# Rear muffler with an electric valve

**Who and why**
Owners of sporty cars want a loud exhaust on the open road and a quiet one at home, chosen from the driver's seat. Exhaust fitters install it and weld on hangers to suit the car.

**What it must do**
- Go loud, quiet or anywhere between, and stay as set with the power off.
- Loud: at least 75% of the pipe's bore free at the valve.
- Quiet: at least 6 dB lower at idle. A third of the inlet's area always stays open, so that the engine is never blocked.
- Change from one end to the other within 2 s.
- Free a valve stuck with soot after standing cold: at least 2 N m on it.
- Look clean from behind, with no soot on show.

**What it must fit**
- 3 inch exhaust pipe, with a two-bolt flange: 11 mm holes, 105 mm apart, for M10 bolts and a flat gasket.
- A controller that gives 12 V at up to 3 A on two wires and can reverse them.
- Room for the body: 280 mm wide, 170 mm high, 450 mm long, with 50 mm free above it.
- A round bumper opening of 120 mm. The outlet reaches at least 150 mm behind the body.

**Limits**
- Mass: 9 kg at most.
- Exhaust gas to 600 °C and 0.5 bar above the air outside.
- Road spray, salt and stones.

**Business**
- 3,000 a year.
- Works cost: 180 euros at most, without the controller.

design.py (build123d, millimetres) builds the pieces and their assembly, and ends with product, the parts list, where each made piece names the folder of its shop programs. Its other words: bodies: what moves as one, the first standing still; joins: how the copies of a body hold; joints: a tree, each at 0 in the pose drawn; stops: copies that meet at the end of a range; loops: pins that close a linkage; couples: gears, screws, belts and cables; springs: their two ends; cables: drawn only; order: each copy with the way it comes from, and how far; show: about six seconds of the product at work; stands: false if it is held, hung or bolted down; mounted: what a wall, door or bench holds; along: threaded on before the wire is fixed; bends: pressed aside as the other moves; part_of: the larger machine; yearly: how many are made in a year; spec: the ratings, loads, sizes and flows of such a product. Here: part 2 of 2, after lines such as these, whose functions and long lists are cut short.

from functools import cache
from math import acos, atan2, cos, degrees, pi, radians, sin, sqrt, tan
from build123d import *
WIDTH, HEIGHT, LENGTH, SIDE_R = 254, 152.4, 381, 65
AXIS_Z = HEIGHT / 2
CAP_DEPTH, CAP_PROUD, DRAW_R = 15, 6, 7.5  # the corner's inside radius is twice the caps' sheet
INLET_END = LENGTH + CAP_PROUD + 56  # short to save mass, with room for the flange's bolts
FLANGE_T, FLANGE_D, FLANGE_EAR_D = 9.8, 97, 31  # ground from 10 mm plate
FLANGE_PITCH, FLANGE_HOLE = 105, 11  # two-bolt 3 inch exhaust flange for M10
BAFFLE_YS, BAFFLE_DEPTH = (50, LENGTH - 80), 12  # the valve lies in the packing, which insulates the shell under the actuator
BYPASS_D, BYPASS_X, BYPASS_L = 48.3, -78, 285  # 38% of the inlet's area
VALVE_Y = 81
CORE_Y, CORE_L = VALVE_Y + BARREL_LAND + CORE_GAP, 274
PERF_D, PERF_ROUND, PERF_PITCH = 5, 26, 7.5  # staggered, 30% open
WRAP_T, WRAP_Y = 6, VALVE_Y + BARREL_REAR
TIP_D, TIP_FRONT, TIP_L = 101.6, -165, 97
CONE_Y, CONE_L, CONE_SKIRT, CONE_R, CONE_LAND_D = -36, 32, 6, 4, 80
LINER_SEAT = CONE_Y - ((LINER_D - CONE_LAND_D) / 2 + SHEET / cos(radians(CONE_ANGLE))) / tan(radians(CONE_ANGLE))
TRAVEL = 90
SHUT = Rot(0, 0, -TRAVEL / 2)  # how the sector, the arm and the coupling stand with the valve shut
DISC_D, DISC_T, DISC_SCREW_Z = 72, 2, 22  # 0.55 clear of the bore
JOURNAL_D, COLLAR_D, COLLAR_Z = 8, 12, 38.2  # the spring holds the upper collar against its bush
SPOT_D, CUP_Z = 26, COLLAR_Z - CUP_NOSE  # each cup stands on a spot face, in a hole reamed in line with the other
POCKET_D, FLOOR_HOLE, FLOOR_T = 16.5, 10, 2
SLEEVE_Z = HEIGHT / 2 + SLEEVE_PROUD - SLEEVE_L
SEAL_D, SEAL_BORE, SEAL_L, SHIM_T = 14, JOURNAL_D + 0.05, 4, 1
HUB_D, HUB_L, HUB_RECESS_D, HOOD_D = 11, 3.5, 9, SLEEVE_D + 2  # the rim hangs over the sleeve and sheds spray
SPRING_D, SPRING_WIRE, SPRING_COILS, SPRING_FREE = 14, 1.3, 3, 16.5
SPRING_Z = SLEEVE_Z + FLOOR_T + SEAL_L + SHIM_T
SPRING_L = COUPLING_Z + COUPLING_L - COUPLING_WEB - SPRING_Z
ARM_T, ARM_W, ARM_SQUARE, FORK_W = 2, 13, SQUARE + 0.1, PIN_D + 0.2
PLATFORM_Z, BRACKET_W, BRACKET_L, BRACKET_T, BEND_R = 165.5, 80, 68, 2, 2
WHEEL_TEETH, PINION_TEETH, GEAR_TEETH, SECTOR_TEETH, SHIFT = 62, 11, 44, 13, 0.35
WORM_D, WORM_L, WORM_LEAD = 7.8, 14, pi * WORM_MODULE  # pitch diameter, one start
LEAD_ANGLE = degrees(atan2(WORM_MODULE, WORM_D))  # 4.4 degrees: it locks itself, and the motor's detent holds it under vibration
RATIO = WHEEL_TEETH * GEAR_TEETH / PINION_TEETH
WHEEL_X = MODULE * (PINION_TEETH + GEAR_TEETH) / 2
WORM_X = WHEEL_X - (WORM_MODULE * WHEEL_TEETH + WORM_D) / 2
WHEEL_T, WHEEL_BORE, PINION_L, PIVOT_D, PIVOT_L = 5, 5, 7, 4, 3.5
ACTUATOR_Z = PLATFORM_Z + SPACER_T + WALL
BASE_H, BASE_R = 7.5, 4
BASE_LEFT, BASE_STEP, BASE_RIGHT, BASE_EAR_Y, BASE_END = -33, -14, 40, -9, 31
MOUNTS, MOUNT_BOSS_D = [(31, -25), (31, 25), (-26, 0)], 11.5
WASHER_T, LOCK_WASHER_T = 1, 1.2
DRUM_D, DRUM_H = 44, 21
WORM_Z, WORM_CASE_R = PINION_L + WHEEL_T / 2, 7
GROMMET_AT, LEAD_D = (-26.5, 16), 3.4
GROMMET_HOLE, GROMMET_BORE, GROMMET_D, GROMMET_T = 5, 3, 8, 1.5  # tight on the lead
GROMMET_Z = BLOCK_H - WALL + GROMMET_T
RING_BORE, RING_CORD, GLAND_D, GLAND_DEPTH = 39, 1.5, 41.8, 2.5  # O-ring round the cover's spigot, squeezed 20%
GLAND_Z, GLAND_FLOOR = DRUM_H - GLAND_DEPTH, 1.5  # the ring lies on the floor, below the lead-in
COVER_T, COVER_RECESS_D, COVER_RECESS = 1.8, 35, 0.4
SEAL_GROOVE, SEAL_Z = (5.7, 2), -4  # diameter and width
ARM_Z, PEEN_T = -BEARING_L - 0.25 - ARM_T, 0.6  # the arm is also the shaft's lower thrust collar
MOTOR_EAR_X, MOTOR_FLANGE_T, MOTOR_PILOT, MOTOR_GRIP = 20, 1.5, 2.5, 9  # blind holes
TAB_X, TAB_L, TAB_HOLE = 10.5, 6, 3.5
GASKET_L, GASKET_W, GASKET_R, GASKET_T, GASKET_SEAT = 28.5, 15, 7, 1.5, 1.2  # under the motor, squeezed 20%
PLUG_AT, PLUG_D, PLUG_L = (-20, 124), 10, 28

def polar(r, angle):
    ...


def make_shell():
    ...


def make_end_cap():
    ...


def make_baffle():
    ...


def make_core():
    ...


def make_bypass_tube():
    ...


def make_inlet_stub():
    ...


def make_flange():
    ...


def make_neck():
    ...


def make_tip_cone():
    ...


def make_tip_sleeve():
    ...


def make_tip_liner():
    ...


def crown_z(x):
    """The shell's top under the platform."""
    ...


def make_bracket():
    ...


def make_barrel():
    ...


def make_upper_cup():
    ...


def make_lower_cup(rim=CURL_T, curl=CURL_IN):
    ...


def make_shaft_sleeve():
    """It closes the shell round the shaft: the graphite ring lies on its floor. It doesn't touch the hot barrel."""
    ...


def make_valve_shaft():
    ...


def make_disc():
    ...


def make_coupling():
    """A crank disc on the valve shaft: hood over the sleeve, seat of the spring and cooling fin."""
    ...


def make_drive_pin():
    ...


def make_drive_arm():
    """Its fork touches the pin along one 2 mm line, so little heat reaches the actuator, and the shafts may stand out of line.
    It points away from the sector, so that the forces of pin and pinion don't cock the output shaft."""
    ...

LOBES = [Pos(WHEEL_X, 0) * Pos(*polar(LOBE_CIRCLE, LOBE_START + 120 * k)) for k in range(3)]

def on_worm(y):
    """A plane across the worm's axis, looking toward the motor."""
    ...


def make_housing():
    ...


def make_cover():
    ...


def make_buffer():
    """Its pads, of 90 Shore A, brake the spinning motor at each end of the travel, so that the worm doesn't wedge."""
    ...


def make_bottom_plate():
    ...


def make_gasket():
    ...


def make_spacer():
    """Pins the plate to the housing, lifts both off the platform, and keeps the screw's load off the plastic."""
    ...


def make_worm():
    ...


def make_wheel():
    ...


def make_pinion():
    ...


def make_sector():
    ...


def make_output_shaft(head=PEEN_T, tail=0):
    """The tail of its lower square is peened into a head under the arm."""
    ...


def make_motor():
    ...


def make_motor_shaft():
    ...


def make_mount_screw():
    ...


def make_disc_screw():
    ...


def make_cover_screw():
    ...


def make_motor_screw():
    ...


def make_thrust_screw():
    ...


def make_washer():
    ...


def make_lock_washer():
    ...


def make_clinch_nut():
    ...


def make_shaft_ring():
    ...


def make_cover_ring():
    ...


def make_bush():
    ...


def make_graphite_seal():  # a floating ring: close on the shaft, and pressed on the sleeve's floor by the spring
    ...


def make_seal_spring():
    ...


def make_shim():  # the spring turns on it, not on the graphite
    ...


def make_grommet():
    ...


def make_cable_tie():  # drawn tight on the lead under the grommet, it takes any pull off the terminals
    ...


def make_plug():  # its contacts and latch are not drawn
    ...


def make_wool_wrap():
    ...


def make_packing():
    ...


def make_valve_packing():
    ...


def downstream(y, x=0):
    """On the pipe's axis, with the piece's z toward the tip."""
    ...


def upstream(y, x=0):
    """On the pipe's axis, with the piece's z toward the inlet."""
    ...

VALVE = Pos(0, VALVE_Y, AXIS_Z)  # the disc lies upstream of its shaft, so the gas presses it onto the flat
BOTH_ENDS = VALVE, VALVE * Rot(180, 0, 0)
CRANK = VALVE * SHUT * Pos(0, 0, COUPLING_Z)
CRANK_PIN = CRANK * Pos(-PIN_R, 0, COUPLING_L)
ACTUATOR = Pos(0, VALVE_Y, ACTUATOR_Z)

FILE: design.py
MOTOR = ACTUATOR * on_worm(BASE_END).location
TIE_Z = GROMMET_Z - 2 * GROMMET_T - 1.1
PLUG_Z = PLATFORM_Z + crown_z(PLUG_AT[0]) + PLUG_D / 2

if __name__ == "__main__":
    end_cap, baffle = make_end_cap(), make_baffle()
    assembly = Compound(children=[
        downstream(0) * make_shell(),  # Shell-1
        downstream(-CAP_PROUD) * end_cap,  # End cap-1

        upstream(LENGTH + CAP_PROUD) * end_cap,  # End cap-2
        upstream(BAFFLE_YS[0]) * baffle,  # Baffle-1
        downstream(BAFFLE_YS[1]) * baffle,  # Baffle-2
        upstream(CORE_Y) * make_core(),  # Core-1
        upstream((sum(BAFFLE_YS) - BYPASS_L) / 2, BYPASS_X) * make_bypass_tube(),  # Bypass tube-1
        upstream(WRAP_Y) * make_wool_wrap(),  # Wool wrap-1
        upstream(VALVE_Y) * make_packing(),  # Packing-1
        downstream(VALVE_Y) * make_valve_packing(),  # Valve packing-1
        upstream(CORE_Y + CORE_L) * make_inlet_stub(),  # Inlet stub-1
        upstream(INLET_END - FLANGE_T) * make_flange(),  # Flange-1
        upstream(CONE_Y) * make_neck(),  # Neck-1
        downstream(CONE_Y) * make_tip_cone(),  # Tip cone-1
        downstream(LINER_SEAT) * make_tip_liner(),  # Tip liner-1
        downstream(CONE_Y - CONE_L) * make_tip_sleeve(),  # Tip sleeve-1
        Pos(0, VALVE_Y, PLATFORM_Z) * make_bracket(),  # Bracket-1
        *[Pos(x, VALVE_Y + y, PLATFORM_Z - BRACKET_T) * Rot(180, 0, 0) * make_clinch_nut() for x, y in MOUNTS],  # Clinch nut
        upstream(VALVE_Y) * make_barrel(),  # Barrel-1
        BOTH_ENDS[0] * Pos(0, 0, CUP_Z) * make_upper_cup(),  # Upper cup-1
        BOTH_ENDS[1] * Pos(0, 0, CUP_Z) * make_lower_cup(),  # Lower cup-1
        *[end * Pos(0, 0, COLLAR_Z) * make_bush() for end in BOTH_ENDS],  # Bush
        VALVE * Pos(0, 0, SLEEVE_Z) * make_shaft_sleeve(),  # Shaft sleeve-1
        VALVE * Pos(0, 0, SLEEVE_Z + FLOOR_T) * make_graphite_seal(),  # Graphite seal-1
        VALVE * Pos(0, 0, SPRING_Z - SHIM_T) * make_shim(),  # Shim-1
        VALVE * Pos(0, 0, SPRING_Z) * make_seal_spring(),  # Seal spring-1
        VALVE * Rot(0, 0, 180) * make_valve_shaft(),  # Valve shaft-1
        downstream(VALVE_Y + DISC_T / 2) * make_disc(),  # Disc-1
        *[upstream(VALVE_Y + DISC_T / 2) * Pos(0, s * DISC_SCREW_Z) * make_disc_screw() for s in (1, -1)],  # Disc screw
        CRANK * make_coupling(),  # Coupling-1
        CRANK * Pos(0, 0, HUB_L) * make_disc_screw(),  # Coupling screw-1
        CRANK_PIN * make_drive_pin(),  # Drive pin-1
        ACTUATOR * make_housing(),  # Housing-1
        ACTUATOR * make_bottom_plate(),  # Bottom plate-1
        ACTUATOR * make_buffer(),  # Buffer-1
        ACTUATOR * Pos(WHEEL_X, 0, DRUM_H) * make_cover(),  # Cover-1
        ACTUATOR * Pos(WHEEL_X, 0, GLAND_Z + RING_CORD / 2) * make_cover_ring(),  # Cover ring-1
        *[ACTUATOR * lobe * Pos(0, 0, DRUM_H + COVER_T) * make_cover_screw() for lobe in LOBES],  # Cover screw
        ACTUATOR * SHUT * make_output_shaft(),  # Output shaft-1
        ACTUATOR * SHUT * make_sector(),  # Sector-1
        ACTUATOR * Pos(0, 0, SEAL_Z) * make_shaft_ring(),  # Shaft ring-1
        ACTUATOR * SHUT * Pos(0, 0, ARM_Z) * make_drive_arm(),  # Drive arm-1
        ACTUATOR * Pos(WHEEL_X, 0) * Rot(0, 0, 180) * make_pinion(),  # Pinion-1
        ACTUATOR * Pos(WHEEL_X, 0, PINION_L) * Rot(0, 0, 180) * make_wheel(),  # Wheel-1
        ACTUATOR * on_worm(0).location * make_worm(),  # Worm-1
        MOTOR * Pos(0, 0, -GASKET_SEAT) * make_gasket(),  # Gasket-1
        MOTOR * make_motor(),  # Motor-1

        MOTOR * make_motor_shaft(),  # Motor shaft-1

        *[MOTOR * Pos(s * MOTOR_EAR_X, 0, MOTOR_FLANGE_T) * make_motor_screw() for s in (1, -1)],  # Motor screw
        ACTUATOR * on_worm(0.2 - BASE_END).reverse().location * make_thrust_screw(),  # Thrust screw-1
        ACTUATOR * Pos(*GROMMET_AT, GROMMET_Z) * make_grommet(),  # Grommet-1
        ACTUATOR * Pos(*GROMMET_AT, TIE_Z) * make_cable_tie(),  # Cable tie-1
        *[Pos(x, VALVE_Y + y, PLATFORM_Z) * make_spacer() for x, y in MOUNTS],  # Spacer
        *[ACTUATOR * Pos(x, y, BASE_H) * make_washer() for x, y in MOUNTS],  # Washer
        *[ACTUATOR * Pos(x, y, BASE_H + WASHER_T) * make_lock_washer() for x, y in MOUNTS],  # Lock washer
        *[ACTUATOR * Pos(x, y, BASE_H + WASHER_T + LOCK_WASHER_T) * make_mount_screw() for x, y in MOUNTS],  # Mount screw
        Pos(*PLUG_AT, PLUG_Z) * Rot(-90, 0, 0) * make_plug(),  # Plug-1
    ])


def made(folder, material="stainless steel 304", finish="stainless steel", **more):
    return {"folder": folder, "material": material, "finish": finish, **more}


def put(*copies, way=(0, 0, 1), travel=30, **more):
    return {"put": list(copies), "from": list(way), "travel": travel, **more}


def each(name, count):
    return [f"{name}-{k + 1}" for k in range(count)]


TIPWARD, INLETWARD, BELOW = (0, -1, 0), (0, 1, 0), (0, 0, -1)
MOTOR_NAME = "brushed DC motor 12 V, 3200 rpm, stall 0.028 N m at 1 A, detent 0.003 N m, PTC protector, sealed flat can 32 x 24 x 44 with flange and long knurled 4 mm shaft, domed at both ends, rear thrust plate"
WORM_TURN = TRAVEL * RATIO
TABS = [[WORM_X + s * TAB_X, VALVE_Y + BASE_END - TAB_L, ACTUATOR_Z + WORM_Z] for s in (-1, 1)]
SPLIT = [GROMMET_AT[0], VALVE_Y + GROMMET_AT[1], ACTUATOR_Z + TIE_Z - 4]  # where the lead's two cores part
# The silicone lead and its plug lie round the actuator as packed. The fitter unwinds them, ties them up clear of the
# hot shell and plugs them into the controller, a separate kit that has the fuse and reverses the current.
LEAD = [(SPLIT, [0, 0, 1]), ([SPLIT[0], SPLIT[1], 188], [0, 0, 1]), ([-18, 105, 194], [1, 0.4, 0]), ([16, 110, 192], [1, 0.2, -0.3]),
        ([25, 118, 172], [0.5, 0.5, -1]), ([40, 124, 165], [0.3, 0.2, -1]), ([28, 126, 157], [-1, -0.2, 0]),
        ([-5, 119, 160], [-1, 0, 0]), ([-50, 117, 163], [-1, -0.4, 0.1]), ([-64, 94, 164], [0, -1, 0]),
        ([-52, 76, 164], [1, 0, 0]), ([-44, 94, 165], [0, 1, 0.1]), ([-32, 118, 168], [0.6, 0.4, -0.4]), ([*PLUG_AT, PLUG_Z], [0, 1, 0])]

product = {
    "name": "Oval muffler with electric valve",
    "yearly": 3000,
    "pieces": {
        "Shell": made("shell"),
        "End cap": made("end_cap"),
        "Baffle": made("baffle"),
        "Core": made("core"),
        "Bypass tube": made("bypass_tube"),
        "Inlet stub": made("inlet_stub"),
        "Flange": made("flange"),
        "Neck": made("neck"),
        "Tip cone": made("tip_cone", finish="polished stainless steel"),
        "Tip sleeve": made("tip_sleeve", finish="polished stainless steel", set=True),
        "Tip liner": made("tip_liner", finish="blackened steel"),
        "Bracket": made("bracket"),
        "Barrel": made("barrel"),
        "Upper cup": made("upper_cup"),
        "Lower cup": made("lower_cup", set=True),
        "Shaft sleeve": made("shaft_sleeve"),
        "Valve shaft": made("valve_shaft"),
        "Disc": made("disc"),
        "Coupling": made("coupling", "stainless steel 303"),
        "Drive pin": made("drive_pin", "stainless steel 303"),
        "Drive arm": made("drive_arm"),
        "Housing": made("housing", "PPS-GF40", "black plastic"),
        "Bottom plate": made("bottom_plate", "PPS-GF40", "black plastic"),
        "Cover": made("cover", "PPS-GF40", "black plastic"),
        "Output shaft": made("output_shaft", set=True),
        "Sector": made("sector", "case-hardening steel 16MnCr5", "steel"),
        "Pinion": made("pinion", "case-hardening steel 16MnCr5", "steel"),
        "Wheel": made("wheel", "phosphor bronze", "bronze"),
        "Worm": made("worm", "steel C45", "steel"),
        "Spacer": made("spacer", "stainless steel 303"),
        "Gasket": made("gasket", "silicone", "black rubber"),
        "Buffer": made("buffer", "rubber EPDM", "black rubber"),  # peroxide-cured, for 150 C
        "Motor": {"bought": MOTOR_NAME, "material": "steel", "finish": "black paint", "grams": 120},
        "Motor shaft": {"bought": MOTOR_NAME, "material": "steel", "finish": "steel", "grams": 7},
        "Mount screw": {"bought": "ISO4762 M5x20", "finish": "stainless steel"},
        "Washer": {"bought": "ISO7089 M5", "finish": "stainless steel"},
        "Lock washer": {"bought": "spring lock washer M5, DIN 127 B, 5.1 x 9.2 x 1.2", "material": "stainless steel", "finish": "stainless steel", "grams": 0.4},
        "Clinch nut": {"bought": "CLINCH M5", "material": "hardened stainless steel A286", "finish": "stainless steel"},  # the type for stainless sheet, to 90 HRB
        "Disc screw": {"bought": "ISO7380 M4x8", "finish": "stainless steel"},
        "Coupling screw": {"bought": "ISO7380 M4x8", "finish": "stainless steel"},
        "Cover screw": {"bought": "TAPPING 2.2x6.5", "finish": "stainless steel"},
        "Motor screw": {"bought": "TAPPING 2.9x9.5", "finish": "stainless steel"},
        "Thrust screw": {"bought": "ISO4026 M5x10", "material": "stainless steel", "finish": "blackened steel"},
        "Shaft ring": {"bought": "ORING 5.5x1.5 FKM", "material": "rubber FKM"},
        "Cover ring": {"bought": "ORING 39x1.5 FKM", "material": "rubber FKM"},
        "Bush": {"bought": "exhaust flap bearing bush 8 x 16 x 10, hard-pressed stainless mesh filled with oxidation-inhibited graphite, dry running, 700 C",
                 "material": "stainless steel mesh and graphite", "finish": "dark grey", "grams": 6},
        "Graphite seal": {"bought": "carbon-graphite ring 8 x 14 x 4 with lapped faces, 500 C", "material": "graphite", "finish": "dark grey", "grams": 1},
        "Seal spring": {"bought": f"compression spring, Inconel X-750 for 550 C, wire {SPRING_WIRE}, outer {SPRING_D}, free length {SPRING_FREE}, "
                                  f"{SPRING_COILS} active coils, ends closed and ground", "material": "Inconel X-750", "finish": "stainless steel", "grams": 2},
        "Shim": {"bought": "shim ring 8 x 14 x 1, stainless, DIN 988", "material": "stainless steel", "finish": "stainless steel", "grams": 0.8},
        "Grommet": {"bought": "FKM rubber grommet for a 5 mm hole, 5 x 3, 1.5 mm panel", "material": "rubber FKM", "finish": "black rubber", "grams": 0.3},
        "Cable tie": {"bought": "cable tie 2.5 x 100, heat-stabilised nylon, 150 C, 80 N", "material": "pa46", "finish": "black plastic", "grams": 0.1},
        "Plug": {"bought": "sealed two-pin cable plug 12 V 5 A", "material": "PA6", "finish": "black plastic", "grams": 5},
        "Wool wrap": {"bought": "stainless steel wool mat 6 mm", "material": "stainless steel wool", "finish": "steel", "grams": 130},
        "Packing": {"bought": "glass fibre muffler packing, 700 C", "material": "glass fibre", "finish": "white felt", "grams": 580},
        "Valve packing": {"bought": "glass fibre muffler packing, 700 C, short fill", "material": "glass fibre", "finish": "white felt", "grams": 80},
    },
    "bodies": {
        "frame": ["Shell-1"],
        "valve": ["Valve shaft-1", "Disc-1", *each("Disc screw", 2), "Coupling-1", "Coupling screw-1", "Drive pin-1"],
        "output": ["Output shaft-1", "Sector-1", "Shaft ring-1", "Drive arm-1"],
        "wheel": ["Pinion-1", "Wheel-1"],
        "rotor": ["Motor shaft-1", "Worm-1"],
    },
    "joins": [  # the welds are TIG
        *[[a + "-1", b, "weld"] for a, others in {
            "Shell": [*each("End cap", 2), *each("Baffle", 2), "Shaft sleeve-1", "Bracket-1"],
            "Barrel": ["Upper cup-1", "Lower cup-1", "Neck-1"],  # three tacks on each cup: inside the shell they needn't be gas-tight
            "Disc": each("Disc screw", 2),  # a tack on each head locks it, once the disc is centred
            "Inlet stub": ["Core-1", "End cap-2", "Flange-1"],  # stub and core slide in Baffle-2 and in the barrel
            "Neck": ["End cap-1"],  # it slides in Baffle-1
            "Bypass tube": ["Baffle-1"],  # it slides in Baffle-2
            "Tip cone": ["Neck-1", "Tip liner-1", "Tip sleeve-1"],
        }.items() for b in others],
        ["Tip sleeve-1", "Tip liner-1", "crimp"],
        ["Output shaft-1", "Drive arm-1", "stake"],
        ["Housing-1", "Bottom plate-1", "glue"],  # 200 C epoxy on rim, lip and bosses seals the case; spacers and screws carry the load
        ["Thrust screw-1", "Housing-1", "glue"],  # thread-locking compound holds the setting and seals the thread
        ["Coupling screw-1", "Valve shaft-1", "glue"],  # medium-strength thread-locking paste for 340 C
        ["Buffer-1", "Bottom plate-1", "press"],
        ["Bush-1", "Upper cup-1", "press"], ["Bush-2", "Lower cup-1", "press"], ["Drive pin-1", "Coupling-1", "press"],
        *[[spacer, "Housing-1", "press"] for spacer in each("Spacer", 3)],
        *[[nut, "Bracket-1", "press"] for nut in each("Clinch nut", 3)],
        ["Sector-1", "Output shaft-1", "press"], ["Wheel-1", "Pinion-1", "press"], ["Worm-1", "Motor shaft-1", "press"],
    ],
    "joints": [
        {"name": "motor", "type": "hinge", "on": "frame", "moves": "rotor", "at": [WORM_X, VALVE_Y, ACTUATOR_Z + WORM_Z], "axis": [0, -1, 0], "range": [0, WORM_TURN]},
        {"name": "wheel", "type": "hinge", "on": "frame", "moves": "wheel", "at": [WHEEL_X, VALVE_Y, ACTUATOR_Z], "axis": [0, 0, 1]},
        {"name": "output", "type": "hinge", "on": "frame", "moves": "output", "at": [0, VALVE_Y, ACTUATOR_Z], "axis": [0, 0, 1], "range": [0, TRAVEL]},
        {"name": "valve", "type": "hinge", "on": "frame", "moves": "valve", "at": [0, VALVE_Y, AXIS_Z], "axis": [0, 0, 1], "range": [0, TRAVEL]},
    ],
    "loops": [{"between": ["output", "valve"], "type": "slot", "at": [CRANK_PIN.position.X, CRANK_PIN.position.Y, ACTUATOR_Z + ARM_Z + ARM_T / 2],
               "axis": [0, 0, 1], "along": [*polar(1, -TRAVEL / 2), 0]}],
    "springs": [{"copy": "Seal spring-1", "from": ["frame", [0, VALVE_Y, AXIS_Z + SPRING_Z]], "to": ["valve", [0, VALVE_Y, AXIS_Z + SPRING_Z + SPRING_L]]}],
    "couples": [
        {"follows": "wheel", "drive": "motor", "ratio": -1 / WHEEL_TEETH, "between": ["Wheel-1", "Worm-1"]},
        {"follows": "output", "drive": "wheel", "ratio": -PINION_TEETH / GEAR_TEETH, "between": ["Sector-1", "Pinion-1"]},
    ],
    "stops": [{"joint": "output", "at": at, "between": ["Sector-1", "Buffer-1"]} for at in (0, TRAVEL)],
    "bends": [["Buffer-1", "Sector-1"]],
    "cables": [
        {"d": LEAD_D, "finish": "black rubber", "through": [["frame", at, way] for at, way in LEAD]},
        {"d": 1.2, "finish": "red rubber", "through": [["frame", TABS[0], [0, -1, -0.6]], ["frame", [-23, VALVE_Y + 19, ACTUATOR_Z + 2.5], [-1, -0.8, 0]],
                                                       ["frame", SPLIT, [0, 0, 1]]]},
        {"d": 1.2, "finish": "black rubber", "through": [["frame", TABS[1], [0, -1, -0.6]], ["frame", [WORM_X, VALVE_Y + 20, ACTUATOR_Z + 3], [-1, 0, 0]],
                                                         ["frame", [-22, VALVE_Y + 16, ACTUATOR_Z + 2], [-1, -0.2, 0]], ["frame", SPLIT, [0, 0, 1]]]},
    ],
    "order": [
        put("Shell-1"),
        {"group": "valve", "steps": [
            put("Barrel-1"), put("Neck-1", way=TIPWARD), put("Upper cup-1"), put("Lower cup-1", way=BELOW),
            {"put": ["Bush-1"], "path": [[0, 0, -30], [0, 60, 0]]},  # pressed home by a drift through the lower cup
            put("Valve shaft-1", way=BELOW, travel=140), put("Bush-2", way=BELOW),
            put("Disc-1", way=INLETWARD, travel=80), put(*each("Disc screw", 2), way=INLETWARD, travel=80)]},
        {"put": ["@valve"], "path": [[0, 0, -6], [0, -130, 0]]},  # it goes in low, and is lifted until the shaft stands through the shell
        put("Shaft sleeve-1"), put("Valve packing-1", way=TIPWARD, travel=130),
        {"group": "bypass", "steps": [put("Baffle-1"), put("Bypass tube-1", way=INLETWARD)]},
        put("@bypass", way=TIPWARD, travel=370),
        put("End cap-1", way=TIPWARD, travel=70),  # it is welded with a plug that centres the shaft in the sleeve
        {"group": "core", "steps": [put("Core-1"), put("Inlet stub-1", way=INLETWARD), put("Wool wrap-1", way=TIPWARD, travel=220)]},
        put("@core", way=INLETWARD, travel=300),
        put("Packing-1", way=INLETWARD, travel=390),
        put("Baffle-2", way=INLETWARD, travel=170), put("End cap-2", way=INLETWARD, travel=110),
        put("Flange-1", way=INLETWARD),
        {"group": "tip", "steps": [put("Tip cone-1"), put("Tip liner-1", way=TIPWARD), put("Tip sleeve-1", way=TIPWARD, travel=130)]},
        put("@tip", way=TIPWARD),
        {"group": "bracket", "steps": [put("Bracket-1"), put(*each("Clinch nut", 3), way=BELOW)]},
        put("@bracket"),
        put("Graphite seal-1"), put("Shim-1"), put("Seal spring-1"),
        {"group": "crank", "steps": [put("Coupling-1"), put("Drive pin-1")]},
        put("@crank"), put("Coupling screw-1"),
        {"group": "actuator", "steps": [
            put("Bottom plate-1"), put("Buffer-1"),
            {"group": "output", "steps": [put("Output shaft-1"), put("Drive arm-1", way=BELOW), put("Shaft ring-1")]},
            put("@output", way=BELOW), put("Sector-1"),
            {"group": "case", "steps": [
                put("Housing-1"), put("Grommet-1"), put("Cable tie-1", way=BELOW), put("Gasket-1", way=INLETWARD),
                {"group": "drive", "steps": [put("Motor-1", "Motor shaft-1"), put("Worm-1", way=TIPWARD, travel=50)]},
                put("@drive", way=INLETWARD, travel=70), put(*each("Motor screw", 2), way=INLETWARD, travel=60),
                put("Thrust screw-1", way=TIPWARD)]},
            put("@case"),
            {"group": "wheel", "steps": [put("Pinion-1"), put("Wheel-1")]},
            put("@wheel", lead=WORM_LEAD * WHEEL_TEETH / tan(radians(LEAD_ANGLE)), at=[WHEEL_X, VALVE_Y, ACTUATOR_Z]),
            put("Cover ring-1"), put("Cover-1"), put(*each("Cover screw", 3)),  # the ring is greased and laid in its gland first
            put(*each("Spacer", 3), way=BELOW)]},
        put("@actuator", travel=40),
        put(*each("Washer", 3)), put(*each("Lock washer", 3)), put(*each("Mount screw", 3)),
        put("Plug-1", way=(-1, 0, 0)),  # it comes on the lead, which is soldered to the motor before the case is closed
    ],
    "show": [{"move": {"motor": WORM_TURN}, "seconds": 2}, {"move": {"motor": WORM_TURN / 2}, "seconds": 1.5}, {"move": {"motor": 0}, "seconds": 1.5}],
    "stands": False, "mounted": ["Flange-1"], "part_of": "car exhaust",  # it also hangs on hangers that the fitter welds on
    "spec": {
        "size": [WIDTH, INLET_END - TIP_FRONT, None], "mates": [["Flange-1", f"holes {FLANGE_PITCH}"]], "volts": 12, "watts": 12,
        "hot": {f"{name}-1": 600 for name in ("Core", "Barrel", "Disc", "Neck", "Bypass tube")},
        "work": [{"drive": "motor", "by": "motor", "out": "valve", "travel": TRAVEL, "newtons": 2000, "rated": 28}],
        "loads": [{"joint": "valve", "newton_metres": 3}, {"in": "Shell-1", "bar": 0.5}],
        "flows": [{"of": "exhaust gas", "bar": 0.5, "in": [0, INLET_END - 10, AXIS_Z], "out": [0, TIP_FRONT + 10, AXIS_Z], "open": {"motor": at}, "bore": bore}
                  for at, bore in ((WORM_TURN, 30), (0, PERF_D - 1))],  # straight through; round by the bypass
    },
}
